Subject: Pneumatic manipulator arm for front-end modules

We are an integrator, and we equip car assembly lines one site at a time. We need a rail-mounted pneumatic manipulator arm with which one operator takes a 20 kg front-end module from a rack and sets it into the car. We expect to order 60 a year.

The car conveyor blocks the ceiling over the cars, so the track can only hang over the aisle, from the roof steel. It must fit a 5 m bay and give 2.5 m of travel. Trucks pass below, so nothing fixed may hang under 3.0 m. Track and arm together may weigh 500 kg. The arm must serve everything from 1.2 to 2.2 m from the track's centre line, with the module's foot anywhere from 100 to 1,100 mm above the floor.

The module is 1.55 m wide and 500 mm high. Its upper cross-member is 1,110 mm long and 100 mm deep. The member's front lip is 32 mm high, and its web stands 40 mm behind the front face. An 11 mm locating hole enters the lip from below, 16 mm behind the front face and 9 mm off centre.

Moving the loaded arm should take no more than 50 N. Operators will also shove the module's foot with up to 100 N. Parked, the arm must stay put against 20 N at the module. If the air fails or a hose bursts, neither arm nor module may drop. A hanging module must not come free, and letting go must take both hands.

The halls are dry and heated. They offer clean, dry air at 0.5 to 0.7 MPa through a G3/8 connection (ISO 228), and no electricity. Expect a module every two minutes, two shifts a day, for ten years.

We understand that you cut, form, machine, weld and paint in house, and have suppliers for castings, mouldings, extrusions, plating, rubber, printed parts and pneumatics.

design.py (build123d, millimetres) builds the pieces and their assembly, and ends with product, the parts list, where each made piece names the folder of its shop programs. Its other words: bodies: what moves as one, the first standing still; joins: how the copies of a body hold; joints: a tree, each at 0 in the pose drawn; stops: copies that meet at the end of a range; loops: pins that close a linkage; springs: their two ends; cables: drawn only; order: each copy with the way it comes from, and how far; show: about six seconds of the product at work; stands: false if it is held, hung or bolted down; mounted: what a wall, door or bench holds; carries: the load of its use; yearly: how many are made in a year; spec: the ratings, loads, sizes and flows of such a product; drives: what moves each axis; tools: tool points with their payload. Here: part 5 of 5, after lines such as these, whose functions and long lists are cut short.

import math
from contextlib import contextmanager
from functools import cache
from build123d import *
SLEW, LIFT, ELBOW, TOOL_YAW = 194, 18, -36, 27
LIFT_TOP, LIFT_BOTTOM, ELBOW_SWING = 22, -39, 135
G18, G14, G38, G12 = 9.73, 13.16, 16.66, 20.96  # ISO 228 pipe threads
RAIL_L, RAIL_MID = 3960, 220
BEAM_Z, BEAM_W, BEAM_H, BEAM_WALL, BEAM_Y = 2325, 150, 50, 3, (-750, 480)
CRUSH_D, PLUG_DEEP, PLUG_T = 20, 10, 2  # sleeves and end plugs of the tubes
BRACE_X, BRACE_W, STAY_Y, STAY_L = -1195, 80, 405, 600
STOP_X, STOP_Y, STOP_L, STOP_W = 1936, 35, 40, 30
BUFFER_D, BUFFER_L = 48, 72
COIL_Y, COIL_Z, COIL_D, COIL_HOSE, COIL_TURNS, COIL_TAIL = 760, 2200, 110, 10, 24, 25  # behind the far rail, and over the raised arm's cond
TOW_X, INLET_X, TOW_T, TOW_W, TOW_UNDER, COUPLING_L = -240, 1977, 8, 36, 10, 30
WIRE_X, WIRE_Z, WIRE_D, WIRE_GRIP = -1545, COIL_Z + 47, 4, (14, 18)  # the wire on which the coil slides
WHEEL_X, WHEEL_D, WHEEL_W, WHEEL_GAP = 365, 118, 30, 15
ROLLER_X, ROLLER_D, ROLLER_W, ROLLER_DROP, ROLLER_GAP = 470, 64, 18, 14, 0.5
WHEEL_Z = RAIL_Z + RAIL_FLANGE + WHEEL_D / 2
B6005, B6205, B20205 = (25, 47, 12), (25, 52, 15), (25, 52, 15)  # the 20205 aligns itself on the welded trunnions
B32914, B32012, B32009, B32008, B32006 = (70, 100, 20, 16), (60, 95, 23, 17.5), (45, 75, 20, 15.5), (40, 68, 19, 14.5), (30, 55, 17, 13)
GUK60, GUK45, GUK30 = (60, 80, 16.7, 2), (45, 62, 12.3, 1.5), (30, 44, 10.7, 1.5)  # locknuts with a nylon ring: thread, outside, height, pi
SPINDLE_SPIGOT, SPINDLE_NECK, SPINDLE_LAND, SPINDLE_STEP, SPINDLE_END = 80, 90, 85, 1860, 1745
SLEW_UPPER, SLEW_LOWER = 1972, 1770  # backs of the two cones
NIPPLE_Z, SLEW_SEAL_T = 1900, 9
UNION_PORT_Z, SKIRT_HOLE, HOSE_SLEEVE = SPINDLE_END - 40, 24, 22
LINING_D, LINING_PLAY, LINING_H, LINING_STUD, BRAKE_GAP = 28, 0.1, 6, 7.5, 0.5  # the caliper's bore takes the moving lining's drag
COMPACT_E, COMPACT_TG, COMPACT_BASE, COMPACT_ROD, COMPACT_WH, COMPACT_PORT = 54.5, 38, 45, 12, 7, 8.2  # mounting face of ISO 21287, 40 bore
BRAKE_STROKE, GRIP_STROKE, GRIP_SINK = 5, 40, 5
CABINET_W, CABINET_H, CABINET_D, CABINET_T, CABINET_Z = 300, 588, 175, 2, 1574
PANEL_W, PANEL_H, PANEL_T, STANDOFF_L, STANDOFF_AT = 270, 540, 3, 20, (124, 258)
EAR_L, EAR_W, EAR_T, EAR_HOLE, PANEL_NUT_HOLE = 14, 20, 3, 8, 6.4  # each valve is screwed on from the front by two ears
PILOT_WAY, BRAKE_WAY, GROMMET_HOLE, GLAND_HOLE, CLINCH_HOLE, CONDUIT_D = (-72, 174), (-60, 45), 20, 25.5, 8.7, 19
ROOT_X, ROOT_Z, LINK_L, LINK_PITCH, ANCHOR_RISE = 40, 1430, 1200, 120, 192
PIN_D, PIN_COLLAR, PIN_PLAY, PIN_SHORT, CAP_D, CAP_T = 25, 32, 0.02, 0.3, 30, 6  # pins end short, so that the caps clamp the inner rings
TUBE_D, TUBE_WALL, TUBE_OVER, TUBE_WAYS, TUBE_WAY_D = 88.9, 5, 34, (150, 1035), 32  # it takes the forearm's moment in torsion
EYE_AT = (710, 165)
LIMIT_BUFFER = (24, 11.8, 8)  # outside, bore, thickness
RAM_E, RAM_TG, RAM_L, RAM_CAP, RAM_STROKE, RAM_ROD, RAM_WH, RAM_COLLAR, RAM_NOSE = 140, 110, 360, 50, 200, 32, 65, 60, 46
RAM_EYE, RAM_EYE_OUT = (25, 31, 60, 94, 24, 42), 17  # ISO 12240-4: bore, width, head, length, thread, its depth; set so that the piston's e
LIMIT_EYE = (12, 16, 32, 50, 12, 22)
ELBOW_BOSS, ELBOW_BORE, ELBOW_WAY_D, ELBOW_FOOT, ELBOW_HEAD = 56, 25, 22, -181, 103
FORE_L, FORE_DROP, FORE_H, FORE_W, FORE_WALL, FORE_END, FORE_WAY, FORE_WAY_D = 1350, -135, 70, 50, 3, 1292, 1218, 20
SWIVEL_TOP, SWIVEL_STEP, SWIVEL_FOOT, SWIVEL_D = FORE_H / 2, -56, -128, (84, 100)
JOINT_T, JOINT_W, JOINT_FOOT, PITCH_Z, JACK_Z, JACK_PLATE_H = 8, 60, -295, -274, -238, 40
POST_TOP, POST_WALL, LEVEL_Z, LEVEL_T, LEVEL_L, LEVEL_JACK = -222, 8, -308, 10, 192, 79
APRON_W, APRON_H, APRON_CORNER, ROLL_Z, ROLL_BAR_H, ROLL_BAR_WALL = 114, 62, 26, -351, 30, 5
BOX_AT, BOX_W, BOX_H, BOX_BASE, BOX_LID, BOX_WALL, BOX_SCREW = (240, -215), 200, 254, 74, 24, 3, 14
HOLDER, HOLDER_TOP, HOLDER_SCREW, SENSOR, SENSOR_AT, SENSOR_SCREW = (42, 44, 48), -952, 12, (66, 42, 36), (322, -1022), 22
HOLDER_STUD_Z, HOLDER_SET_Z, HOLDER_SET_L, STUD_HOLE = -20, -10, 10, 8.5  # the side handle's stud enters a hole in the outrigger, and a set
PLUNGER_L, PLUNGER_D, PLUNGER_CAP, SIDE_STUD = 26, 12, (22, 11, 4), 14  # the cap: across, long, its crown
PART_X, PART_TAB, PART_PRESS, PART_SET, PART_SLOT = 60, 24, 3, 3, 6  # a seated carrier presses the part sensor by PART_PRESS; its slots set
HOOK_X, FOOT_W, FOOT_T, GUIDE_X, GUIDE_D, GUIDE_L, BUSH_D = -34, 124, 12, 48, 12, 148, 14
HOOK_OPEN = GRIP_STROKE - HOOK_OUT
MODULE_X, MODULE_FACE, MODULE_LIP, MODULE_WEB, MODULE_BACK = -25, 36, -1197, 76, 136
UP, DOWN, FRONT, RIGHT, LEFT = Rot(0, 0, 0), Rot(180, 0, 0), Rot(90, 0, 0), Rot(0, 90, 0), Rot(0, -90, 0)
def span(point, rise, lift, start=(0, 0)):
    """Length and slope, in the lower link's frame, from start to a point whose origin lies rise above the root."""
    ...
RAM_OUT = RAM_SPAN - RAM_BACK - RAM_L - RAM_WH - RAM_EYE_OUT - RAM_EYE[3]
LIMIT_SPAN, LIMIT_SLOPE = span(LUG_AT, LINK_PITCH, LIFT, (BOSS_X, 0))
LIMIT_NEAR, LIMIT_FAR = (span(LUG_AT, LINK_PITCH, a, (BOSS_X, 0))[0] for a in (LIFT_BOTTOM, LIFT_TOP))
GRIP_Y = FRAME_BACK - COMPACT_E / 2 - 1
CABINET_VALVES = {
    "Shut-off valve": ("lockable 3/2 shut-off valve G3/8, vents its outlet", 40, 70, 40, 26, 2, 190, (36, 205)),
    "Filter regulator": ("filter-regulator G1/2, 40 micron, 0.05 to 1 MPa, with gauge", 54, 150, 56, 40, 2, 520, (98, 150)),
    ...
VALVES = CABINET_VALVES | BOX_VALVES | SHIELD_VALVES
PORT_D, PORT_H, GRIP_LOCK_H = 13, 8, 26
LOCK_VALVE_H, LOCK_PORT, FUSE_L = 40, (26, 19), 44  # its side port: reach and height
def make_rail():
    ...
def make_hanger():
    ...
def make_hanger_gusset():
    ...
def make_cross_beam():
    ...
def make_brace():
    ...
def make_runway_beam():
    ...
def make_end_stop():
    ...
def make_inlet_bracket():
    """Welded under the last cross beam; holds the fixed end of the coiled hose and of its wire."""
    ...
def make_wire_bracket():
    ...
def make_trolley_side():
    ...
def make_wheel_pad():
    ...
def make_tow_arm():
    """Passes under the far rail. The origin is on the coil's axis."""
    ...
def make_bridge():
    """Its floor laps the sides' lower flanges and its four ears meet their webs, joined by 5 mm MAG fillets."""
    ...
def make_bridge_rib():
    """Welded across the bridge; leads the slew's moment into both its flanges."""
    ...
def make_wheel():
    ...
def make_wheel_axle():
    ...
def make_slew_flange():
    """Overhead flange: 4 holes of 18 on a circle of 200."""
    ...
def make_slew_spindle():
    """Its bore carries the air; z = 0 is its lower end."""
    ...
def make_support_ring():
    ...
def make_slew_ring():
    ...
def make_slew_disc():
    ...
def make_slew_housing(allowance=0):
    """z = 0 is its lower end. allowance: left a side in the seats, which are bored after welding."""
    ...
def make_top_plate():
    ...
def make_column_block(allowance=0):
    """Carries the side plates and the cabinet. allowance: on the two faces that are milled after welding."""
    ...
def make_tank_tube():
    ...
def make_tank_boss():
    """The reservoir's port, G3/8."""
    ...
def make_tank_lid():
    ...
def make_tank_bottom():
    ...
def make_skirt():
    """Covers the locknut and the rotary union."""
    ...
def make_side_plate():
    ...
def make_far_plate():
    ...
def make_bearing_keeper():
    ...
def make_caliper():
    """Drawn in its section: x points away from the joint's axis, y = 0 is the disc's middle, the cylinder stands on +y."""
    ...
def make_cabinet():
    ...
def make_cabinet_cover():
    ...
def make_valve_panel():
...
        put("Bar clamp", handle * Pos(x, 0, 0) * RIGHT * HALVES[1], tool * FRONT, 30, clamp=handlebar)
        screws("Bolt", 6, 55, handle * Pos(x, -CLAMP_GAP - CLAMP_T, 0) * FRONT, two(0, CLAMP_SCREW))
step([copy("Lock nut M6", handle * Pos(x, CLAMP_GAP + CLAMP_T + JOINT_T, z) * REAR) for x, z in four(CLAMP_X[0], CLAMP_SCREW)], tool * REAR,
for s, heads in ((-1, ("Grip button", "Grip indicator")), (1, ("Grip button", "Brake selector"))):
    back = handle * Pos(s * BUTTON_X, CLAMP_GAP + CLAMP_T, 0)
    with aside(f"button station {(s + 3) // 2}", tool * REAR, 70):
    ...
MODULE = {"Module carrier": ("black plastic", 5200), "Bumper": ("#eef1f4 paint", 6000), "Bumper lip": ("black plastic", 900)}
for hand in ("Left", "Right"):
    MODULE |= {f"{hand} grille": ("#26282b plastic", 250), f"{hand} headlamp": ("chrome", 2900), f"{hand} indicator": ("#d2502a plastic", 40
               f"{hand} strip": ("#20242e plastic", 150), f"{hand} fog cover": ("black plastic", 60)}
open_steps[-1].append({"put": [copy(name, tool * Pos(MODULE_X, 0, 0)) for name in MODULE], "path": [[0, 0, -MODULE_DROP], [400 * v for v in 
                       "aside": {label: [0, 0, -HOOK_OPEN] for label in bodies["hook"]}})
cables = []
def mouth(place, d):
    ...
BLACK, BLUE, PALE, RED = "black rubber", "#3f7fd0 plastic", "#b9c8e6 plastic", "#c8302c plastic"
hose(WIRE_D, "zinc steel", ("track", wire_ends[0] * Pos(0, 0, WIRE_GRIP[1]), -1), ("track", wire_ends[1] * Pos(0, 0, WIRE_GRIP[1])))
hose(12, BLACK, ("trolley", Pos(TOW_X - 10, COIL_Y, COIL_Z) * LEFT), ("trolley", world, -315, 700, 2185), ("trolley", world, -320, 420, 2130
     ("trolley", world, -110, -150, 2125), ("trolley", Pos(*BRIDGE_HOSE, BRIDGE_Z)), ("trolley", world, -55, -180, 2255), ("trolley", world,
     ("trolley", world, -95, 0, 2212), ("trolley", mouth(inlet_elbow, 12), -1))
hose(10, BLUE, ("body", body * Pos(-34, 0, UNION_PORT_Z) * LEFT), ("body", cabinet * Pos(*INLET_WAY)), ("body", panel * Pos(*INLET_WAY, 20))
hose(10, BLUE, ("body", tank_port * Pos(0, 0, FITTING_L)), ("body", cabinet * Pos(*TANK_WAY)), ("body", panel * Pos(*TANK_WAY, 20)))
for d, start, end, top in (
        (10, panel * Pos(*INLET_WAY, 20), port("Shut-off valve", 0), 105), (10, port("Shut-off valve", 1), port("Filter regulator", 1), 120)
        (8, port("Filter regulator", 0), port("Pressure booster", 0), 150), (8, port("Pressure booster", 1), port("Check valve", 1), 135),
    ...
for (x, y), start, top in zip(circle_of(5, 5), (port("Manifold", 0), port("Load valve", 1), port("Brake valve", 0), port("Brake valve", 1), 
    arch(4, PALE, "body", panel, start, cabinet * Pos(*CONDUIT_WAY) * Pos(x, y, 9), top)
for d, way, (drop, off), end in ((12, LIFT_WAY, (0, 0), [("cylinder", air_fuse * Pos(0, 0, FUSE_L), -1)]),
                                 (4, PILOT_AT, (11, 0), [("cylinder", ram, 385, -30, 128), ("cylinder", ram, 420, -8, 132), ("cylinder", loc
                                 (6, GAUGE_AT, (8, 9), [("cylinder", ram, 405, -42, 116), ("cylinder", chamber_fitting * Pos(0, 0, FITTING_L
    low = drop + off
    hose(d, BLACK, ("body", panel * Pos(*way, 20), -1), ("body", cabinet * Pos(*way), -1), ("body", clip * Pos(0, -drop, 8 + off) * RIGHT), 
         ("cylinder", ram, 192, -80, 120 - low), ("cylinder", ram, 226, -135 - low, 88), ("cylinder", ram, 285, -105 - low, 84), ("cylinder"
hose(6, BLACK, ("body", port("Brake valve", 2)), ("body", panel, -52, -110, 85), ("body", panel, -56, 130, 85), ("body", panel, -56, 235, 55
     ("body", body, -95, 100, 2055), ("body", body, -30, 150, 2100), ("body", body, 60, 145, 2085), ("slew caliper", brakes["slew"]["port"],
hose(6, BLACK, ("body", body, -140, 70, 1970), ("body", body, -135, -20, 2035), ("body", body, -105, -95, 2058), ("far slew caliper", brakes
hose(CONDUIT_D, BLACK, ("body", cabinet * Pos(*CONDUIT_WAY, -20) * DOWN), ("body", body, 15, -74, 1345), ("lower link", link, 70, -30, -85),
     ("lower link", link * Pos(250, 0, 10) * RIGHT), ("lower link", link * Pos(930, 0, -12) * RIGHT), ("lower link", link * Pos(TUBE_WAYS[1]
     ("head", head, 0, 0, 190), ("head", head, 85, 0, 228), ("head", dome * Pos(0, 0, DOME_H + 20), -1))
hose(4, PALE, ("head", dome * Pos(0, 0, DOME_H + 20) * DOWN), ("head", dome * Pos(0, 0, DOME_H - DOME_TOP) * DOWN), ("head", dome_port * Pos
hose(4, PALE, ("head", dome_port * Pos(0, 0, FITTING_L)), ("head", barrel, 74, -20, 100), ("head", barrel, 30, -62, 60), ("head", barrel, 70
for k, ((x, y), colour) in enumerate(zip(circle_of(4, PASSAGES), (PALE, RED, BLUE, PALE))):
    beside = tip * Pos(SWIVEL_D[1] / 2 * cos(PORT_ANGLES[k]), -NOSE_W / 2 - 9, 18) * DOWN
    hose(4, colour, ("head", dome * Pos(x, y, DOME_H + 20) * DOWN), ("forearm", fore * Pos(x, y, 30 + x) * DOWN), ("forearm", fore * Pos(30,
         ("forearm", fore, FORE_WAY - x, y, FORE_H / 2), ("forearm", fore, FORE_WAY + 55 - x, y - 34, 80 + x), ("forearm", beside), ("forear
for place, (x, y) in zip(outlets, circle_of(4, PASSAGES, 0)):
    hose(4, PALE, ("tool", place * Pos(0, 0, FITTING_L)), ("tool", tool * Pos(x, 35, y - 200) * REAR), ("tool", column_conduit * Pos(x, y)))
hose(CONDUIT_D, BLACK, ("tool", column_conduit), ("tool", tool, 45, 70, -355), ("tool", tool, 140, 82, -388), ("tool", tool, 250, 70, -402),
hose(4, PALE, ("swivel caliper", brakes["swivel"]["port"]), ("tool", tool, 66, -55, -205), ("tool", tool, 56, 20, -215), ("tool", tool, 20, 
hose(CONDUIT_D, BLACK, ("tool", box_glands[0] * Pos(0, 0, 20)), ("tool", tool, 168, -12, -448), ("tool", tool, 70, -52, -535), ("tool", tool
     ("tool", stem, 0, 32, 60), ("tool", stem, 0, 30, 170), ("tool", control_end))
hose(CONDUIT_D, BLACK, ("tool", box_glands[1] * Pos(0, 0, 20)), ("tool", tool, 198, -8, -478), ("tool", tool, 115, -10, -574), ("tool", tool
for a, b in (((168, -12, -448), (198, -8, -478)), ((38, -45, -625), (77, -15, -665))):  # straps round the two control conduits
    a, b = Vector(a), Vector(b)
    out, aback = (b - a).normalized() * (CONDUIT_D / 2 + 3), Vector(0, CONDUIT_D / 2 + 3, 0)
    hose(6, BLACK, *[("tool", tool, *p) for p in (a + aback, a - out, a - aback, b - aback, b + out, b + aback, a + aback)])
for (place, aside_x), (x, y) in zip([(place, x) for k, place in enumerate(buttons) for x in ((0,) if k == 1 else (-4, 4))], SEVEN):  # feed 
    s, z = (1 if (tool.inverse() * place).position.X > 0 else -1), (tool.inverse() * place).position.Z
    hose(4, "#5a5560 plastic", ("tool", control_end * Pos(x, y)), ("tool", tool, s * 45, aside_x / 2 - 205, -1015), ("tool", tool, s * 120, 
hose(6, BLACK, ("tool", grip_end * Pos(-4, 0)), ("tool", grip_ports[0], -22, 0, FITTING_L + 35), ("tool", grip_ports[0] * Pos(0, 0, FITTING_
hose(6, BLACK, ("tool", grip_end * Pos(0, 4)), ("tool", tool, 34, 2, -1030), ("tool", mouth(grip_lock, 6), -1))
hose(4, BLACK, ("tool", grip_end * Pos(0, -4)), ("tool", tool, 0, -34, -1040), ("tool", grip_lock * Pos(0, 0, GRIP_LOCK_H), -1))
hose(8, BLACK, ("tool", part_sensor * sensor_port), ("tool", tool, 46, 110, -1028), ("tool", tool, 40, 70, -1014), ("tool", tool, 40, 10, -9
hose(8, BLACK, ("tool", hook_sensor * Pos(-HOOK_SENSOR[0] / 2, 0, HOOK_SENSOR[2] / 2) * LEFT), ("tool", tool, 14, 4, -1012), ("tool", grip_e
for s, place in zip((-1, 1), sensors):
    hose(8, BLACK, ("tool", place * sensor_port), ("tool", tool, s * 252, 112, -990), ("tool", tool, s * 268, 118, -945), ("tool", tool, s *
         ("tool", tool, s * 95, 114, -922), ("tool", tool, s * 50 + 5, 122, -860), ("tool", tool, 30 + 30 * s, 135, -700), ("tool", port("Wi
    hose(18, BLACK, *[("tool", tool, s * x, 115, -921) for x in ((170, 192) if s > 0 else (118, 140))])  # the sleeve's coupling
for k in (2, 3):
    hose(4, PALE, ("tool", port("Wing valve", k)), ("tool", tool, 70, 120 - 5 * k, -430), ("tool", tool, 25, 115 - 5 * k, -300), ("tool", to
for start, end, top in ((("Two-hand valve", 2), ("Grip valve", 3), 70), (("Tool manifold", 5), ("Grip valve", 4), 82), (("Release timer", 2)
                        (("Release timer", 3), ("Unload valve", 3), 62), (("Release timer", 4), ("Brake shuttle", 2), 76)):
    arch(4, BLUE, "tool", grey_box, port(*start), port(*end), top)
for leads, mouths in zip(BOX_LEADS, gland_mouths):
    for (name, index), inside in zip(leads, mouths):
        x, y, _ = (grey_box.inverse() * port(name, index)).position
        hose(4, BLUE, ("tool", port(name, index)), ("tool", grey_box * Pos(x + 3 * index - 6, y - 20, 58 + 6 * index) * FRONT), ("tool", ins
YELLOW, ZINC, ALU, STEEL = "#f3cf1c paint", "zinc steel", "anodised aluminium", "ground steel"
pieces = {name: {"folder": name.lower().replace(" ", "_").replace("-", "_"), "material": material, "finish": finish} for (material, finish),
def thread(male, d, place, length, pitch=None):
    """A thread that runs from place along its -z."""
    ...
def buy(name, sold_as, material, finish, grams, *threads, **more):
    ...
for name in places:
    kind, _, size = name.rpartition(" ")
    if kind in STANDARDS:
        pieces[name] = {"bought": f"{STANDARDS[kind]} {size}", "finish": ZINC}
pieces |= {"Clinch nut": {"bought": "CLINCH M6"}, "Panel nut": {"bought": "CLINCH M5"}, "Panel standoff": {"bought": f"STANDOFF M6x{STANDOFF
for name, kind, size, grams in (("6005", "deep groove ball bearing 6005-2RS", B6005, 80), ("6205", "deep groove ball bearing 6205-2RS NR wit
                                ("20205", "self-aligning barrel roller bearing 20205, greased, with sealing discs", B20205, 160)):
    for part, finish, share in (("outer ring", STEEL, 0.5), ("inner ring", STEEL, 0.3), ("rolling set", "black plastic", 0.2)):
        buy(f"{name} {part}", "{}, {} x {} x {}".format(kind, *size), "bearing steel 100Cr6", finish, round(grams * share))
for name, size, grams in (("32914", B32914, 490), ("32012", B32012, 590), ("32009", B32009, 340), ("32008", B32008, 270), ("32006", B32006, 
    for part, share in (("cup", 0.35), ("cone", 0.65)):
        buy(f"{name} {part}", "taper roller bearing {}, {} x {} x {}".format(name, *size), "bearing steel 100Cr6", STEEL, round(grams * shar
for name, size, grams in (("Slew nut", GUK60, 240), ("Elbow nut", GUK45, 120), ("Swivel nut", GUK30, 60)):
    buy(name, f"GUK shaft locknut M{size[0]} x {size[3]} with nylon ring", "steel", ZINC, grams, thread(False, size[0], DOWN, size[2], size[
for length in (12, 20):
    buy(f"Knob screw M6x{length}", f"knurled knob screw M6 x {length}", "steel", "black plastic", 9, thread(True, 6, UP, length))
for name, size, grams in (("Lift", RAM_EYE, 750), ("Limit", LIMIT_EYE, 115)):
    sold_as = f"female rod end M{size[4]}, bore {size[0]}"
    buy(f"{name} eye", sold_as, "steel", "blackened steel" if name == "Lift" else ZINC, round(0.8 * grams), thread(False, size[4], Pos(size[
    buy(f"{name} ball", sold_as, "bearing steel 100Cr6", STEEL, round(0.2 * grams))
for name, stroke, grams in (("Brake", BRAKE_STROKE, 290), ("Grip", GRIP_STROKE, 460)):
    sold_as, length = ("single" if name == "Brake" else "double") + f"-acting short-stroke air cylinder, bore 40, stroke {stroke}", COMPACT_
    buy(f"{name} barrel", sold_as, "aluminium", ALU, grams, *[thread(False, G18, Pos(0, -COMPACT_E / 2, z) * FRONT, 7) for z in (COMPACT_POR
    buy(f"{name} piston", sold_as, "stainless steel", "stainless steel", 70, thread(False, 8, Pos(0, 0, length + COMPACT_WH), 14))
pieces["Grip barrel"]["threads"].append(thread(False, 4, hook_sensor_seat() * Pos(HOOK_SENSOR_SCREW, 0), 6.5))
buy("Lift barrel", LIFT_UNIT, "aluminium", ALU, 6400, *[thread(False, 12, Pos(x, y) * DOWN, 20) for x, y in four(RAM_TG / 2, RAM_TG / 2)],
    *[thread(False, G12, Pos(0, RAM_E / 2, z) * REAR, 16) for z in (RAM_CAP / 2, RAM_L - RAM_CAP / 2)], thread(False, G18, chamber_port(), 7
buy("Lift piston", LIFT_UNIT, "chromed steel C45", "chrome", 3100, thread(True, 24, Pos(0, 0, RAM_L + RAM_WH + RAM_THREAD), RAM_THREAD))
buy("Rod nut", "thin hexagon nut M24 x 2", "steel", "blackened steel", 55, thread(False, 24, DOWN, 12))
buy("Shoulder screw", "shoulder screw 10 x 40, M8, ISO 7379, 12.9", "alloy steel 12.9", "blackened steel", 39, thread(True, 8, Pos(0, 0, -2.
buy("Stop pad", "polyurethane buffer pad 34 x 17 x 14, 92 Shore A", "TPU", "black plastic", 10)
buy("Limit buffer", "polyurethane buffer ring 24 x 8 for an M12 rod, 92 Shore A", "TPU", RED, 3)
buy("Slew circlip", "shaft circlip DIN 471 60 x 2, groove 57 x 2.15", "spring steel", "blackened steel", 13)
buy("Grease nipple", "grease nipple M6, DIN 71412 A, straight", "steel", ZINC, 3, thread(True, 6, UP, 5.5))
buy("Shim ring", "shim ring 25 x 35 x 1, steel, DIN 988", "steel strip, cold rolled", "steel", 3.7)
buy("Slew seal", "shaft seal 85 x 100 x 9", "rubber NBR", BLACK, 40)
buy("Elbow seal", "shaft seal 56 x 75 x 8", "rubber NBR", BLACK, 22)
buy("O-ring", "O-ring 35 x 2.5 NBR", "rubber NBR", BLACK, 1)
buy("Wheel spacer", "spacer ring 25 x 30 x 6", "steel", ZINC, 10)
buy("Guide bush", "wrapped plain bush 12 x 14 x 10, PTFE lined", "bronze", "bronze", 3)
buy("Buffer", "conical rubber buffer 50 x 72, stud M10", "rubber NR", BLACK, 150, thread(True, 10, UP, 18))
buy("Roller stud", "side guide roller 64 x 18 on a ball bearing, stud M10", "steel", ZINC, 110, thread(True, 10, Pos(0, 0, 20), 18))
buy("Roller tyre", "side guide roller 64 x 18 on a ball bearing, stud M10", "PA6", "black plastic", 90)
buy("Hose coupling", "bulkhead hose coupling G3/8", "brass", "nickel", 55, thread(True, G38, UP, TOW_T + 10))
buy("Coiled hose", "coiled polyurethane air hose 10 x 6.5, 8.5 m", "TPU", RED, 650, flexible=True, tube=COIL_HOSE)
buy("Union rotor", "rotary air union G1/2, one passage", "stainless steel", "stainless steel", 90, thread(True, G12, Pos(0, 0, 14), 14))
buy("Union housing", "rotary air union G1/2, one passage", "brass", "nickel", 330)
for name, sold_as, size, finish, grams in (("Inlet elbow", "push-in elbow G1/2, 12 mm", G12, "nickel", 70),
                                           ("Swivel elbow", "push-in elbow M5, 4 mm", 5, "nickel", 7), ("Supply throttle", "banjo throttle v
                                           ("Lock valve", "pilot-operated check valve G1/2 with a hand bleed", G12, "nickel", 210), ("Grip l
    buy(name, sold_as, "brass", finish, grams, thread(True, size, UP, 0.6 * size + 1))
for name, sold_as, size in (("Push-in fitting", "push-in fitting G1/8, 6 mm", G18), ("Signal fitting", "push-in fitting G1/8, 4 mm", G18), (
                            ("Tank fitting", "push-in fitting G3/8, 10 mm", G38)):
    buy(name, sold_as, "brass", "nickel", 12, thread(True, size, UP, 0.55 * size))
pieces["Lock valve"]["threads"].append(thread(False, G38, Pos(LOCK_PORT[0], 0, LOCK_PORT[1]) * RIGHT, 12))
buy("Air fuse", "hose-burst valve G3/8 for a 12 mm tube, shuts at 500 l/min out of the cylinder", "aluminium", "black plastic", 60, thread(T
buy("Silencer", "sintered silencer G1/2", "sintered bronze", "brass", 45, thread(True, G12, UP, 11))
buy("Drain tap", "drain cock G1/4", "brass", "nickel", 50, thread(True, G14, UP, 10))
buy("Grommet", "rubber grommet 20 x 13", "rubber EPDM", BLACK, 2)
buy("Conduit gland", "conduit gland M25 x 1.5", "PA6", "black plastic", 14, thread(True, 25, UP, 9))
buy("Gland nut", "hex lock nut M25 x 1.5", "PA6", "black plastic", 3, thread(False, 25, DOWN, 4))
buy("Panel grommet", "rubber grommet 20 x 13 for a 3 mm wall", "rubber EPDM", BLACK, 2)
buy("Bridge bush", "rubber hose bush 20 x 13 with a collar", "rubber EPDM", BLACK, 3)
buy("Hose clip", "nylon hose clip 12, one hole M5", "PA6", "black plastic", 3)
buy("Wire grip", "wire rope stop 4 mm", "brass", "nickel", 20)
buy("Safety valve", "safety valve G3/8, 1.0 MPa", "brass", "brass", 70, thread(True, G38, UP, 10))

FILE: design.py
buy("Hose sleeve", "rubber hose bush 24 x 11 x 22", "rubber EPDM", BLACK, 8)
buy("Crush sleeve", "steel spacer 20 x 13 x 47", "steel", ZINC, 67)
for name, tube_size, colour, grams in (("Bore plug", "25", "#f3cf1c", 5), ("Link plug", "88.9", "#f3cf1c", 20), ("Roll bar plug", "60 x 30", "#f3cf1c", 6), ("Post plug", "60 x 60", "#f3cf1c", 10), ("Forearm plug", "70 x 50", "#f3cf1c", 10),
                                        ("Beam plug", "150 x 50", "black", 22), ("Brace plug", "80 x 50", "black", 12)):
    buy(name, f"ribbed tube plug {tube_size}", "LDPE", f"{colour} plastic", grams)
buy("Brake lining", "brake pad 28 x 6, lining bonded on a steel back with an M8 stud", "steel", "#4a4038 plastic", 22, thread(True, 8, UP, LINING_STUD))
for name, (sold_as, _, h, *_, grams, _) in VALVES.items():
    buy(name, sold_as, "aluminium", ALU, grams, *[thread(False, 5, Pos(0, s * h / 3, 0) * DOWN, 11) for s in (-1, 1) if name not in CABINET_VALVES])
pieces["Manifold"]["threads"] = [thread(False, G38, manifold_side(), 12)]
buy("Grey box", "wall box 240 x 190 x 90, IP56", "ABS", "#b9bec8 plastic", 480, *[thread(False, 5, Pos(x, y, BOX_BASE), 14) for x, y in box_screws()])
buy("Grey box lid", "wall box 240 x 190 x 90, IP56", "ABS", "#b9bec8 plastic", 240)
buy("Grip", "handlebar grip 25 x 112", "rubber EPDM", BLACK, 45)
buy("Side handle", "cylindrical handle 34 x 85, stud M8", "bakelite", "black plastic", 95, thread(True, 8, UP, SIDE_STUD))
for name, sold_as, finish in (("Grip button", "3/2 air push-button valve, 22 mm", "black plastic"), ("Grip indicator", "air indicator, green, 22 mm", "#22a04a plastic"), ("Brake selector", "3/2 air selector valve, 22 mm", "black plastic")):
    buy(name, sold_as, "PA6", finish, 40, thread(True, 22, UP, 12))
buy("Hook sensor", "pneumatic proximity switch 3/2 for a cylinder's groove, 4 mm", "PA6", "black plastic", 15)
buy("Plunger cap", "push-on finger cap 22 for a 12 mm plunger", "PA6", "black plastic", 3)
for name in ("Wing sensor", "Part sensor"):
    buy(name, "3/2 air plunger valve G1/8, switches at 2 mm of its 5 mm stroke", "aluminium", ALU, 190, *[thread(False, 5, Pos(s * SENSOR_SCREW, 0, 0) * DOWN, 11) for s in (-1, 1)])
for name, (finish, grams) in MODULE.items():
    buy(name, "car front-end module, the workpiece", "PP", finish, grams, prop=True)


def joint(name, kind, on, moves, place, **more):
    return {"name": name, "type": kind, "on": on, "moves": moves, "at": origin(place), "axis": axis(place), **more}


def run_to(travel):
    """The trolley's place."""
    signs = {name: math.copysign(1, place.position.Y) for name, place, _ in wheels + rollers}
    return {"travel": travel} | {name: round(signs[name] * math.degrees(2 * travel / d)) for group, d in ((wheels, WHEEL_D), (rollers, ROLLER_D)) for name, *_ in group}


def loop(a, b, place):
    return {"between": [a, b], "at": origin(place), "axis": axis(place)}


REACH = STOP_X - STOP_L / 2 - BUFFER_L - WHEEL_X - WHEEL_D / 2
TRAVEL, LIFT_RANGE, ELBOW_RANGE = [RAIL_MID - REACH, RAIL_MID + REACH], [LIFT_BOTTOM - LIFT, LIFT_TOP - LIFT], [-ELBOW_SWING - ELBOW, ELBOW_SWING - ELBOW]
ARM_GRAMS, TRACK_GRAMS = 170000, 195000
RAM_LEVER = (span(EYE_AT, -ANCHOR_RISE, LIFT - 0.5)[0] - span(EYE_AT, -ANCHOR_RISE, LIFT + 0.5)[0]) / math.radians(1)
LINE_MPA, REGULATOR_MPA, TANK_MPA, BRAKE_SPRING = 0.7, 0.8, 0.9, 30


def thrust(mpa, bore, rod=0):
    return round(mpa * math.pi / 4 * (bore ** 2 - rod ** 2))


def copies(name, piece):
    return [place * piece for place in places[name]]


if __name__ == "__main__":
    assembly = Compound(children=[
        *copies("Runway beam", make_runway_beam()),  # Runway beam
        *copies("Cross beam", make_cross_beam()),  # Cross beam
        *copies("Brace", make_brace()),  # Brace
        *copies("Inlet bracket", make_inlet_bracket()),  # Inlet bracket
        *copies("Wire bracket", make_wire_bracket()),  # Wire bracket
        *copies("Brace plug", make_box_plug(BRACE_W, BEAM_H, BEAM_WALL)),  # Brace plug
        *copies("Beam plug", make_box_plug(BEAM_W, BEAM_H, BEAM_WALL)),  # Beam plug
        *copies("Threaded rod M20x600", make_threaded_rod(20, 600)),  # Threaded rod M20x600
        *copies("Nut M20", make_nut(20)),  # Nut M20
        *copies("Hanger", make_hanger()),  # Hanger
        *copies("Hanger gusset", make_hanger_gusset()),  # Hanger gusset
        *copies("Crush sleeve", make_sleeve(CRUSH_D, 13, BEAM_H - BEAM_WALL)),  # Crush sleeve
        *copies("Washer M12", make_sleeve(*WASHERS[12])),  # Washer M12
        *copies("Bolt M12x80", make_bolt(12, 80)),  # Bolt M12x80
        *copies("Lock nut M12", make_lock_nut(12)),  # Lock nut M12
        *copies("Rail", make_rail()),  # Rail
        *copies("Button screw M10x30", make_button_screw(10, 30)),  # Button screw M10x30
        *copies("Lock nut M10", make_lock_nut(10)),  # Lock nut M10
        *copies("Bridge", make_bridge()),  # Bridge
        *copies("Bridge rib", make_bridge_rib()),  # Bridge rib
        *copies("Bridge bush", make_bridge_bush()),  # Bridge bush
        *copies("Trolley side", make_trolley_side()),  # Trolley side
        *copies("Wheel pad", make_wheel_pad()),  # Wheel pad
        *copies("Tow arm", make_tow_arm()),  # Tow arm
        *copies("Wheel axle", make_wheel_axle()),  # Wheel axle
        *copies("Lock nut M16", make_lock_nut(16)),  # Lock nut M16
        *copies("Wheel", make_wheel()),  # Wheel
        *copies("6005 outer ring", make_outer_ring(B6005)),  # 6005 outer ring
        *copies("6005 inner ring", make_inner_ring(B6005)),  # 6005 inner ring
        *copies("6005 rolling set", make_rolling_set(B6005)),  # 6005 rolling set
        *copies("Wheel spacer", make_sleeve(30, PIN_D + 0.1, WHEEL_W - 2 * B6005[2])),  # Wheel spacer
        *copies("Pin cap", make_pin_cap()),  # Pin cap
        *copies("Sunk screw M6x16", make_sunk_screw(6, 16)),  # Sunk screw M6x16
        *copies("Roller tyre", make_roller_tyre()),  # Roller tyre
        *copies("Roller stud", make_roller_stud()),  # Roller stud
        *copies("Bolt M12x30", make_bolt(12, 30)),  # Bolt M12x30
        *copies("Hose coupling", make_hose_coupling()),  # Hose coupling
        *copies("End stop", make_end_stop()),  # End stop
        *copies("Buffer", make_buffer()),  # Buffer
        *copies("Bolt M10x25", make_bolt(10, 25)),  # Bolt M10x25
        *copies("Coiled hose", make_coiled_hose()),  # Coiled hose
        *copies("Wire grip", make_sleeve(WIRE_GRIP[0], WIRE_D, WIRE_GRIP[1])),  # Wire grip
        *copies("Slew housing", make_slew_housing()),  # Slew housing
        *copies("Top plate", make_top_plate()),  # Top plate
        *copies("Column block", make_column_block()),  # Column block
        *copies("32914 cup", make_cup(B32914)),  # 32914 cup
        *copies("32914 cone", make_cone(B32914)),  # 32914 cone
        *copies("32012 cup", make_cup(B32012)),  # 32012 cup
        *copies("32012 cone", make_cone(B32012)),  # 32012 cone
        *copies("Support ring", make_support_ring()),  # Support ring
        *copies("Slew seal", make_shaft_seal(SPINDLE_LAND, B32914[1], SLEW_SEAL_T)),  # Slew seal
        *copies("Grease nipple", make_grease_nipple()),  # Grease nipple
        *copies("Slew spindle", make_slew_spindle()),  # Slew spindle
        *copies("Slew flange", make_slew_flange()),  # Slew flange
        *copies("Slew ring", make_slew_ring()),  # Slew ring
        *copies("Slew disc", make_slew_disc()),  # Slew disc
        *copies("Bolt M6x16", make_bolt(6, 16)),  # Bolt M6x16
        *copies("Slew nut", make_bearing_nut(GUK60)),  # Slew nut
        *copies("Slew circlip", make_circlip()),  # Slew circlip
        *copies("Union rotor", make_union_rotor()),  # Union rotor
        *copies("Union housing", make_union_housing()),  # Union housing
        *copies("Caliper", make_caliper()),  # Caliper
        *copies("Shoulder screw", make_shoulder_screw()),  # Shoulder screw
        *copies("Brake lining", make_brake_lining()),  # Brake lining
        *copies("Brake barrel", make_compact_barrel(BRAKE_STROKE)),  # Brake barrel
        *copies("Brake piston", make_compact_piston(BRAKE_STROKE)),  # Brake piston
        *copies("Cap screw M5x60", make_cap_screw(5, 60)),  # Cap screw M5x60
        *copies("Push-in fitting", make_fitting(G18, 6, FITTING_L)),  # Push-in fitting
        *copies("Tank tube", make_tank_tube()),  # Tank tube
        *copies("Tank boss", make_tank_boss()),  # Tank boss
        *copies("Tank bottom", make_tank_bottom()),  # Tank bottom
        *copies("Tank lid", make_tank_lid()),  # Tank lid
        *copies("Skirt", make_skirt()),  # Skirt
        *copies("Tank fitting", make_fitting(G38, 10, FITTING_L)),  # Tank fitting
        *copies("Hose sleeve", make_sleeve(SKIRT_HOLE + 0.4, 11, HOSE_SLEEVE)),  # Hose sleeve
        *copies("Drain tap", make_drain_tap()),  # Drain tap
        *copies("Bolt M16x50", make_bolt(16, 50)),  # Bolt M16x50
        *copies("Inlet elbow", make_elbow(G12, 12)),  # Inlet elbow
        *copies("Link tube", make_link_tube()),  # Link tube
        *copies("Fork plate", make_fork_plate()),  # Fork plate
        *copies("Fork ear", make_fork_ear()),  # Fork ear
        *copies("Link trunnion", make_link_trunnion()),  # Link trunnion
        *copies("Bar trunnion", make_bar_trunnion()),  # Bar trunnion
        *copies("Fin", make_fin()),  # Fin
        *copies("Link hub", make_link_hub()),  # Link hub
        *copies("Limit boss", make_limit_boss()),  # Limit boss
        *copies("Link plug", make_round_plug(TUBE_D - 2 * TUBE_WALL, TUBE_D - 1)),  # Link plug
        *copies("Head barrel", make_head_barrel()),  # Head barrel
        *copies("Head cheek", make_head_cheek()),  # Head cheek
        *copies("Head hub", make_head_hub()),  # Head hub
        *copies("Caliper carrier", make_caliper_carrier()),  # Caliper carrier
        *copies("Stop block", make_stop_block()),  # Stop block
        *copies("Stop pad", make_stop_pad()),  # Stop pad
        *copies("20205 outer ring", make_outer_ring(B20205)),  # 20205 outer ring
        *copies("20205 inner ring", make_inner_ring(B20205)),  # 20205 inner ring
        *copies("20205 rolling set", make_rolling_set(B20205)),  # 20205 rolling set
        *copies("Bearing keeper", make_bearing_keeper()),  # Bearing keeper
        *copies("Button screw M4x10", make_button_screw(4, 10)),  # Button screw M4x10
        *copies("32009 cup", make_cup(B32009)),  # 32009 cup
        *copies("32009 cone", make_cone(B32009)),  # 32009 cone
        *copies("Elbow seal", make_shaft_seal(ELBOW_BOSS, B32009[1], 8)),  # Elbow seal
        *copies("Shim ring", make_shim_ring()),  # Shim ring
        *copies("Lower pin", make_lower_pin()),  # Lower pin
        *copies("Bar tie", make_bar_tie()),  # Bar tie
        *copies("Near bar", make_near_bar()),  # Near bar
        *copies("Far bar", make_far_bar()),  # Far bar
        *copies("6205 outer ring", make_snap_outer_ring()),  # 6205 outer ring
        *copies("6205 inner ring", make_inner_ring(B6205)),  # 6205 inner ring
        *copies("6205 rolling set", make_rolling_set(B6205)),  # 6205 rolling set
        *copies("Limit eye", make_rod_eye(LIMIT_EYE)),  # Limit eye
        *copies("Limit ball", make_eye_ball(LIMIT_EYE)),  # Limit ball
        *copies("Threaded rod M12x230", make_threaded_rod(12, 230)),  # Threaded rod M12x230
        *copies("Nut M12", make_nut(12)),  # Nut M12
        *copies("Limit buffer", make_sleeve(*LIMIT_BUFFER)),  # Limit buffer
        *copies("Limit swivel", make_limit_swivel()),  # Limit swivel
        *copies("Bolt M12x35", make_bolt(12, 35)),  # Bolt M12x35
        *copies("Upper pin", make_upper_pin()),  # Upper pin
        *copies("Yoke plate", make_yoke_plate()),  # Yoke plate
        *copies("Yoke ear", make_yoke_ear()),  # Yoke ear
        *copies("Yoke trunnion", make_yoke_trunnion()),  # Yoke trunnion
        *copies("Lift barrel", make_lift_barrel()),  # Lift barrel
        *copies("Lift piston", make_lift_piston()),  # Lift piston
        *copies("Rod nut", thin_nut(24, 36, 12)),  # Rod nut
        *copies("Lift eye", make_rod_eye(RAM_EYE)),  # Lift eye
        *copies("Lift ball", make_eye_ball(RAM_EYE)),  # Lift ball
        *copies("Lock valve", make_lock_valve()),  # Lock valve
        *copies("Air fuse", make_fitting(G38, 12, FUSE_L)),  # Air fuse
        *copies("Chamber fitting", make_fitting(G18, 6, FITTING_L)),  # Chamber fitting
        *copies("Silencer", make_silencer()),  # Silencer
        *copies("Eye pin", make_eye_pin()),  # Eye pin
        *copies("Side plate", make_side_plate()),  # Side plate
        *copies("Far plate", make_far_plate()),  # Far plate
        *copies("Dowel", make_dowel()),  # Dowel
        *copies("Hose clip", make_hose_clip()),  # Hose clip
        *copies("Button screw M5x12", make_button_screw(5, 12)),  # Button screw M5x12
        *copies("Cabinet", make_cabinet()),  # Cabinet
        *copies("Clinch nut", make_clinch_nut(6, CLINCH_HOLE, 11, 4)),  # Clinch nut
        *copies("Panel standoff", make_sleeve(CLINCH_HOLE, 6, STANDOFF_L)),  # Panel standoff
        *copies("Grommet", make_grommet(CABINET_T)),  # Grommet
        *copies("Conduit gland", make_gland()),  # Conduit gland
        *copies("Gland nut", thin_nut(25, 30, 4)),  # Gland nut
        *copies("Washer M8", make_sleeve(*WASHERS[8])),  # Washer M8
        *copies("Cap screw M8x16", make_cap_screw(8, 16)),  # Cap screw M8x16
        *copies("Valve panel", make_valve_panel()),  # Valve panel
        *copies("Panel nut", make_clinch_nut(5, PANEL_NUT_HOLE, 8.7, 2)),  # Panel nut
        *copies("Panel grommet", make_grommet(PANEL_T)),  # Panel grommet
        *copies("Filter regulator", make_valve("Filter regulator")),  # Filter regulator
        *copies("Pressure booster", make_valve("Pressure booster")),  # Pressure booster
        *copies("Check valve", make_valve("Check valve")),  # Check valve
        *copies("Manifold", make_manifold()),  # Manifold
        *copies("Relay valve", make_valve("Relay valve")),  # Relay valve
        *copies("Shuttle valve", make_valve("Shuttle valve")),  # Shuttle valve
        *copies("Load valve", make_valve("Load valve")),  # Load valve
        *copies("Load regulator", make_valve("Load regulator")),  # Load regulator
        *copies("Empty regulator", make_valve("Empty regulator")),  # Empty regulator
        *copies("Brake valve", make_valve("Brake valve")),  # Brake valve
        *copies("Shut-off valve", make_valve("Shut-off valve")),  # Shut-off valve
        *copies("Dump valve", make_valve("Dump valve")),  # Dump valve
        *copies("Sequence valve", make_valve("Sequence valve")),  # Sequence valve
        *copies("Creep valve", make_valve("Creep valve")),  # Creep valve
        *copies("Cap screw M5x10", make_cap_screw(5, 10)),  # Cap screw M5x10
        *copies("Safety valve", make_safety_valve()),  # Safety valve
        *copies("Cabinet cover", make_cabinet_cover()),  # Cabinet cover
        *copies("Knob screw M6x12", make_knob_screw(12)),  # Knob screw M6x12
        *copies("Elbow spindle", make_elbow_spindle()),  # Elbow spindle
        *copies("Forearm", make_forearm()),  # Forearm
        *copies("Elbow ring", make_elbow_ring()),  # Elbow ring
        *copies("Nose", make_nose()),  # Nose
        *copies("Nose packer", make_nose_packer()),  # Nose packer
        *copies("Forearm plug", make_box_plug(FORE_W, FORE_H, FORE_WALL)),  # Forearm plug
        *copies("Elbow disc", make_elbow_disc()),  # Elbow disc
        *copies("Stop lug", make_stop_lug()),  # Stop lug
        *copies("Bolt M8x25", make_bolt(8, 25)),  # Bolt M8x25
        *copies("Lock nut M6", make_lock_nut(6)),  # Lock nut M6
        *copies("Cap screw M8x20", make_cap_screw(8, 20)),  # Cap screw M8x20
        *copies("Lock nut M8", make_lock_nut(8)),  # Lock nut M8
        *copies("Bore plug", make_round_plug(ELBOW_BORE, ELBOW_BOSS - 12)),  # Bore plug
        *copies("Elbow nut", make_bearing_nut(GUK45)),  # Elbow nut
        *copies("Elbow cap", make_elbow_cap()),  # Elbow cap
        *copies("Cap screw M4x50", make_cap_screw(4, 50)),  # Cap screw M4x50
        *copies("Cap fitting", make_fitting(G14, 4, FITTING_L)),  # Cap fitting
        *copies("Signal fitting", make_fitting(G18, 4, FITTING_L)),  # Signal fitting
        *copies("Swivel housing", make_swivel_housing()),  # Swivel housing

        *copies("32008 cup", make_cup(B32008)),  # 32008 cup
        *copies("32008 cone", make_cone(B32008)),  # 32008 cone
        *copies("32006 cup", make_cup(B32006)),  # 32006 cup
        *copies("32006 cone", make_cone(B32006)),  # 32006 cone
        *copies("Swivel shaft", make_swivel_shaft()),  # Swivel shaft
        *copies("O-ring", make_o_ring()),  # O-ring
        *copies("Swivel nut", make_bearing_nut(GUK30)),  # Swivel nut
        *copies("Swivel disc", make_swivel_disc()),  # Swivel disc
        *copies("Supply throttle", make_elbow(5, 4, 36, 20)),  # Supply throttle
        *copies("Swivel elbow", make_elbow(5, 4)),  # Swivel elbow
        *copies("Cap screw M6x16", make_cap_screw(6, 16)),  # Cap screw M6x16
        *copies("Fork top", make_fork_top()),  # Fork top
        *copies("Fork cheek", make_fork_cheek()),  # Fork cheek
        *copies("Jack plate", make_jack_plate()),  # Jack plate
        *copies("Level plate", make_level_plate()),  # Level plate
        *copies("Level post", make_level_post()),  # Level post
        *copies("Apron", make_apron()),  # Apron
        *copies("Joint shim", make_joint_shim()),  # Joint shim
        *copies("Post plug", make_box_plug(JOINT_W, JOINT_W, POST_WALL)),  # Post plug
        *copies("Set screw M10x40", make_set_screw(10, 40)),  # Set screw M10x40
        *copies("Nut M10", make_nut(10)),  # Nut M10
        *copies("Bolt M12x100", make_bolt(12, 100)),  # Bolt M12x100
        *copies("Bolt M8x20", make_bolt(8, 20)),  # Bolt M8x20
        *copies("Nut M8", make_nut(8)),  # Nut M8
        *copies("Mast", make_mast()),  # Mast
        *copies("Mast flange", make_mast_flange()),  # Mast flange
        *copies("Mast socket", make_mast_socket()),  # Mast socket
        *copies("Roll bar", make_roll_bar()),  # Roll bar
        *copies("Box arm", make_box_arm()),  # Box arm
        *copies("Box plate", make_box_plate()),  # Box plate
        *copies("Roll bar plug", make_box_plug(JOINT_W, ROLL_BAR_H, ROLL_BAR_WALL)),  # Roll bar plug
        *copies("Grey box", make_grey_box()),  # Grey box
        *copies("Two-hand valve", make_valve("Two-hand valve")),  # Two-hand valve
        *copies("Tool manifold", make_valve("Tool manifold")),  # Tool manifold
        *copies("Brake shuttle", make_valve("Brake shuttle")),  # Brake shuttle
        *copies("Unload valve", make_valve("Unload valve")),  # Unload valve
        *copies("Grip valve", make_valve("Grip valve")),  # Grip valve
        *copies("Release timer", make_valve("Release timer")),  # Release timer
        *copies("Button screw M5x16", make_button_screw(5, 16)),  # Button screw M5x16
        *copies("Grey box lid", make_grey_box_lid()),  # Grey box lid
        *copies("Cap screw M5x30", make_cap_screw(5, 30)),  # Cap screw M5x30
        *copies("Collar saddle", make_collar_saddle()),  # Collar saddle
        *copies("Collar clamp", make_collar_clamp()),  # Collar clamp
        *copies("Cap screw M8x60", make_cap_screw(8, 60)),  # Cap screw M8x60
        *copies("Valve shield", make_valve_shield()),  # Valve shield
        *copies("Wing valve", make_valve("Wing valve")),  # Wing valve
        *copies("Frame post", make_frame_post()),  # Frame post
        *copies("Frame flange", make_frame_flange()),  # Frame flange
        *copies("Foot plate", make_foot_plate()),  # Foot plate
        *copies("Stem pad", make_stem_pad()),  # Stem pad
        *copies("Stem", make_stem()),  # Stem
        *copies("Stem end", make_stem_end()),  # Stem end
        *copies("Back plate", make_back_plate()),  # Back plate
        *copies("Outrigger", make_outrigger()),  # Outrigger
        *copies("Guide bush", make_sleeve(BUSH_D, GUIDE_D, FOOT_T)),  # Guide bush
        *copies("Bolt M12x25", make_bolt(12, 25)),  # Bolt M12x25
        *copies("Gauge plate", make_gauge_plate()),  # Gauge plate
        *copies("Grip barrel", make_grip_barrel()),  # Grip barrel
        *copies("Grip piston", make_compact_piston(GRIP_STROKE)),  # Grip piston
        *copies("Cap screw M5x90", make_cap_screw(5, 90)),  # Cap screw M5x90
        *copies("Hook sensor", make_hook_sensor()),  # Hook sensor
        *copies("Button screw M4x16", make_button_screw(4, 16)),  # Button screw M4x16
        *copies("Grip lock valve", make_elbow(G18, 6, GRIP_LOCK_H, 14)),  # Grip lock valve
        *copies("Part sensor", make_plunger_valve(PART_PRESS)),  # Part sensor
        *copies("Button screw M5x20", make_button_screw(5, 20)),  # Button screw M5x20
        *copies("Hook", make_hook()),  # Hook
        *copies("Hook pin", make_hook_pin()),  # Hook pin
        *copies("Guide rod", make_guide_rod()),  # Guide rod
        *copies("Bolt M8x16", make_bolt(8, 16)),  # Bolt M8x16
        *copies("Finger", make_finger()),  # Finger
        *copies("Cap screw M6x30", make_cap_screw(6, 30)),  # Cap screw M6x30
        *copies("Jaw", make_jaw()),  # Jaw
        *copies("Cap screw M6x25", make_cap_screw(6, 25)),  # Cap screw M6x25
        *copies("Locator", make_locator()),  # Locator
        *copies("Knob screw M6x20", make_knob_screw(20)),  # Knob screw M6x20
        *copies("Handlebar", make_handlebar()),  # Handlebar
        *copies("Bar saddle", make_bar_saddle()),  # Bar saddle
        *copies("Bar clamp", make_bar_clamp()),  # Bar clamp
        *copies("Bolt M6x55", make_bolt(6, 55)),  # Bolt M6x55
        *copies("Button plate", make_button_plate()),  # Button plate
        *copies("Button block", make_button_block()),  # Button block
        *copies("Cap screw M4x12", make_cap_screw(4, 12)),  # Cap screw M4x12
        *copies("Grip button", make_button()),  # Grip button
        *copies("Grip indicator", make_button()),  # Grip indicator
        *copies("Grip", make_grip()),  # Grip
        *copies("Guard saddle", make_guard_saddle()),  # Guard saddle
        *copies("Guard", make_guard()),  # Guard
        *copies("End holder", make_end_holder()),  # End holder
        *copies("Sensor plate", make_sensor_plate()),  # Sensor plate
        *copies("Wing sensor", make_plunger_valve()),  # Wing sensor
        *copies("Plunger cap", make_plunger_cap()),  # Plunger cap
        *copies("Side handle", make_side_handle()),  # Side handle
        *copies("Set screw M8x10", make_set_screw(8, HOLDER_SET_L)),  # Set screw M8x10
        *copies("Brake selector", make_button(lever=True)),  # Brake selector
        *copies("Module carrier", make_module_carrier()),  # Module carrier
        *copies("Bumper", make_bumper()),  # Bumper
        *copies("Bumper lip", make_bumper_lip()),  # Bumper lip
        *copies("Left grille", make_insert(KIDNEY, -1)),  # Left grille
        *copies("Left headlamp", make_insert(HEADLAMP, -1)),  # Left headlamp
        *copies("Left indicator", make_insert(INDICATOR, -1)),  # Left indicator
        *copies("Left strip", make_insert(STRIP, -1)),  # Left strip
        *copies("Left fog cover", make_insert(None, -1)),  # Left fog cover
        *copies("Right grille", make_insert(KIDNEY, 1)),  # Right grille
        *copies("Right headlamp", make_insert(HEADLAMP, 1)),  # Right headlamp
        *copies("Right indicator", make_insert(INDICATOR, 1)),  # Right indicator
        *copies("Right strip", make_insert(STRIP, 1)),  # Right strip
        *copies("Right fog cover", make_insert(None, 1)),  # Right fog cover
    ])

product = {
    "name": "Rail-mounted pneumatic balancing manipulator, 20 kg",
    "yearly": 60,
    "pieces": pieces,
    "bodies": bodies,
    "joins": joins,
    "joints": [
        joint("travel", "slide", "track", "trolley", Pos(0, 0, WHEEL_Z) * RIGHT, range=TRAVEL),
        *[joint(name, "hinge", "trolley", name, place) for name, place, *_ in wheels + rollers],
        joint("slew", "hinge", "trolley", "body", Pos(0, 0, SLEW_UPPER)),  # travel, slew, elbow and swivel are moved by hand; the last three have brakes
        joint("lift", "hinge", "body", "lower link", link * FRONT, range=LIFT_RANGE),
        joint("upper pivot", "hinge", "body", "upper link", upper * FRONT),
        joint("head pivot", "hinge", "lower link", "head", head * FRONT),
        joint("cylinder pivot", "hinge", "body", "cylinder", ram * FRONT),
        joint("stroke", "slide", "cylinder", "piston", ram_rear, range=[-RAM_OUT, RAM_STROKE - RAM_OUT]),
        joint("limit pivot", "hinge", "lower link", "limit rod", limit * FRONT),
        joint("limit slide", "slide", "limit rod", "limit swivel", along(LIMIT_SPAN), range=[LIMIT_NEAR - LIMIT_SPAN, LIMIT_FAR - LIMIT_SPAN]),
        joint("elbow", "hinge", "head", "forearm", barrel, range=ELBOW_RANGE),
        joint("swivel", "hinge", "forearm", "tool", tool * Pos(0, 0, SWIVEL_STEP)),
        joint("grip", "slide", "tool", "hook", hook_top * DOWN, range=[0, HOOK_OPEN]),
        *[joint(f"{name} float", "slide", b["on"], f"{name} caliper", b["pad"], range=[-BRAKE_GAP - b["rest"], BRAKE_GAP - b["rest"]], holds_by="load") for name, b in brakes.items()],
        *[joint(f"{name} brake", "slide", f"{name} caliper", f"{name} brake", b["pad"] * DOWN, range=[0, 2 * BRAKE_GAP], after={f"{name} float": BRAKE_GAP - b["rest"]}) for name, b in brakes.items()],
    ],
    "loops": [loop("upper link", "head", head * Pos(0, 0, LINK_PITCH) * FRONT), loop("piston", "lower link", eye), loop("limit swivel", "upper link", limit * Pos(LIMIT_SPAN, 0, 0) * FRONT)],
    "stops": [
        {"joint": "travel", "at": TRAVEL[0], "between": [wheels[0][2], buffers[0, -1]]}, {"joint": "travel", "at": TRAVEL[1], "between": [wheels[1][2], buffers[0, 1]]},
        {"joint": "lift", "at": LIFT_RANGE[0], "between": [limit_swivel, limit_buffer]}, {"joint": "lift", "at": LIFT_RANGE[1], "between": [limit_swivel, far_buffer]},
        {"joint": "elbow", "at": ELBOW_RANGE[0], "between": [stop_lug, stop_pads[0]]}, {"joint": "elbow", "at": ELBOW_RANGE[1], "between": [stop_lug, stop_pads[1]]},
        *[{"joint": f"{name} float", "at": s * BRAKE_GAP - b["rest"], "between": [lining, discs[name]]} for name, b in brakes.items() for s, lining in zip((-1, 1), b["linings"])],
    ],
    "drives": [
        {"joint": "lift", "by": lift_unit, "rated": round(thrust(LINE_MPA, 125, RAM_ROD) * RAM_LEVER / 1000), "peak": round(thrust(REGULATOR_MPA, 125, RAM_ROD) * RAM_LEVER / 1000), "speed": 24},  # it only balances; the hand moves
        {"joint": "grip", "by": grip_unit, "rated": thrust(TANK_MPA, 40, COMPACT_ROD), "peak": thrust(TANK_MPA, 40, COMPACT_ROD), "speed": 50},
        *[{"joint": f"{name} brake", "by": b["unit"], "rated": thrust(TANK_MPA, 40) - BRAKE_SPRING, "peak": thrust(TANK_MPA, 40) - BRAKE_SPRING, "speed": 20} for name, b in brakes.items()],
    ],
    "tools": [{"on": hook, "at": origin(tool * Pos(HOOK_X, GRIP_Y, MODULE_LIP)), "payload_kg": 20}],
    "springs": [{"copy": coil, "from": ["trolley", origin(coil_start)], "to": ["track", [INLET_X - COUPLING_L, COIL_Y, COIL_Z]]}],  # an air hose that stretches as a spring does

    "cables": cables,
    "order": open_steps[0],
    "show": [
        {"move": {"lift": -22, "elbow": 25}, "seconds": 1.3},
        {"move": {**run_to(700), "slew": 45, "elbow": 70, "swivel": -60}, "seconds": 2},
        {"move": {"lift": -30, "swivel": -110}, "seconds": 0.9},
        {"move": {"grip": HOOK_OPEN}, "seconds": 0.7},
        {"move": {"grip": 0}, "seconds": 0.7},
        {"move": {**run_to(0), "slew": 0, "lift": 0, "elbow": 0, "swivel": 0}, "seconds": 2.2},
    ],
    "stands": False,
    "mounted": runways,  # they hang from the roof, and so does the M20 stay
    "carries": [{"on": [hook], "newtons": 200}],
    "spec": {
        "grams": ARM_GRAMS + TRACK_GRAMS,
        "loads": [{"in": shell, "bar": 10}],
        "flows": [{"of": "air", "bar": 7, "in": origin(mouth(inlet_elbow, 12) * Pos(0, 0, -3)), "out": origin(body * Pos(-31, 0, UNION_PORT_Z)), "bore": 8}],
    },
}
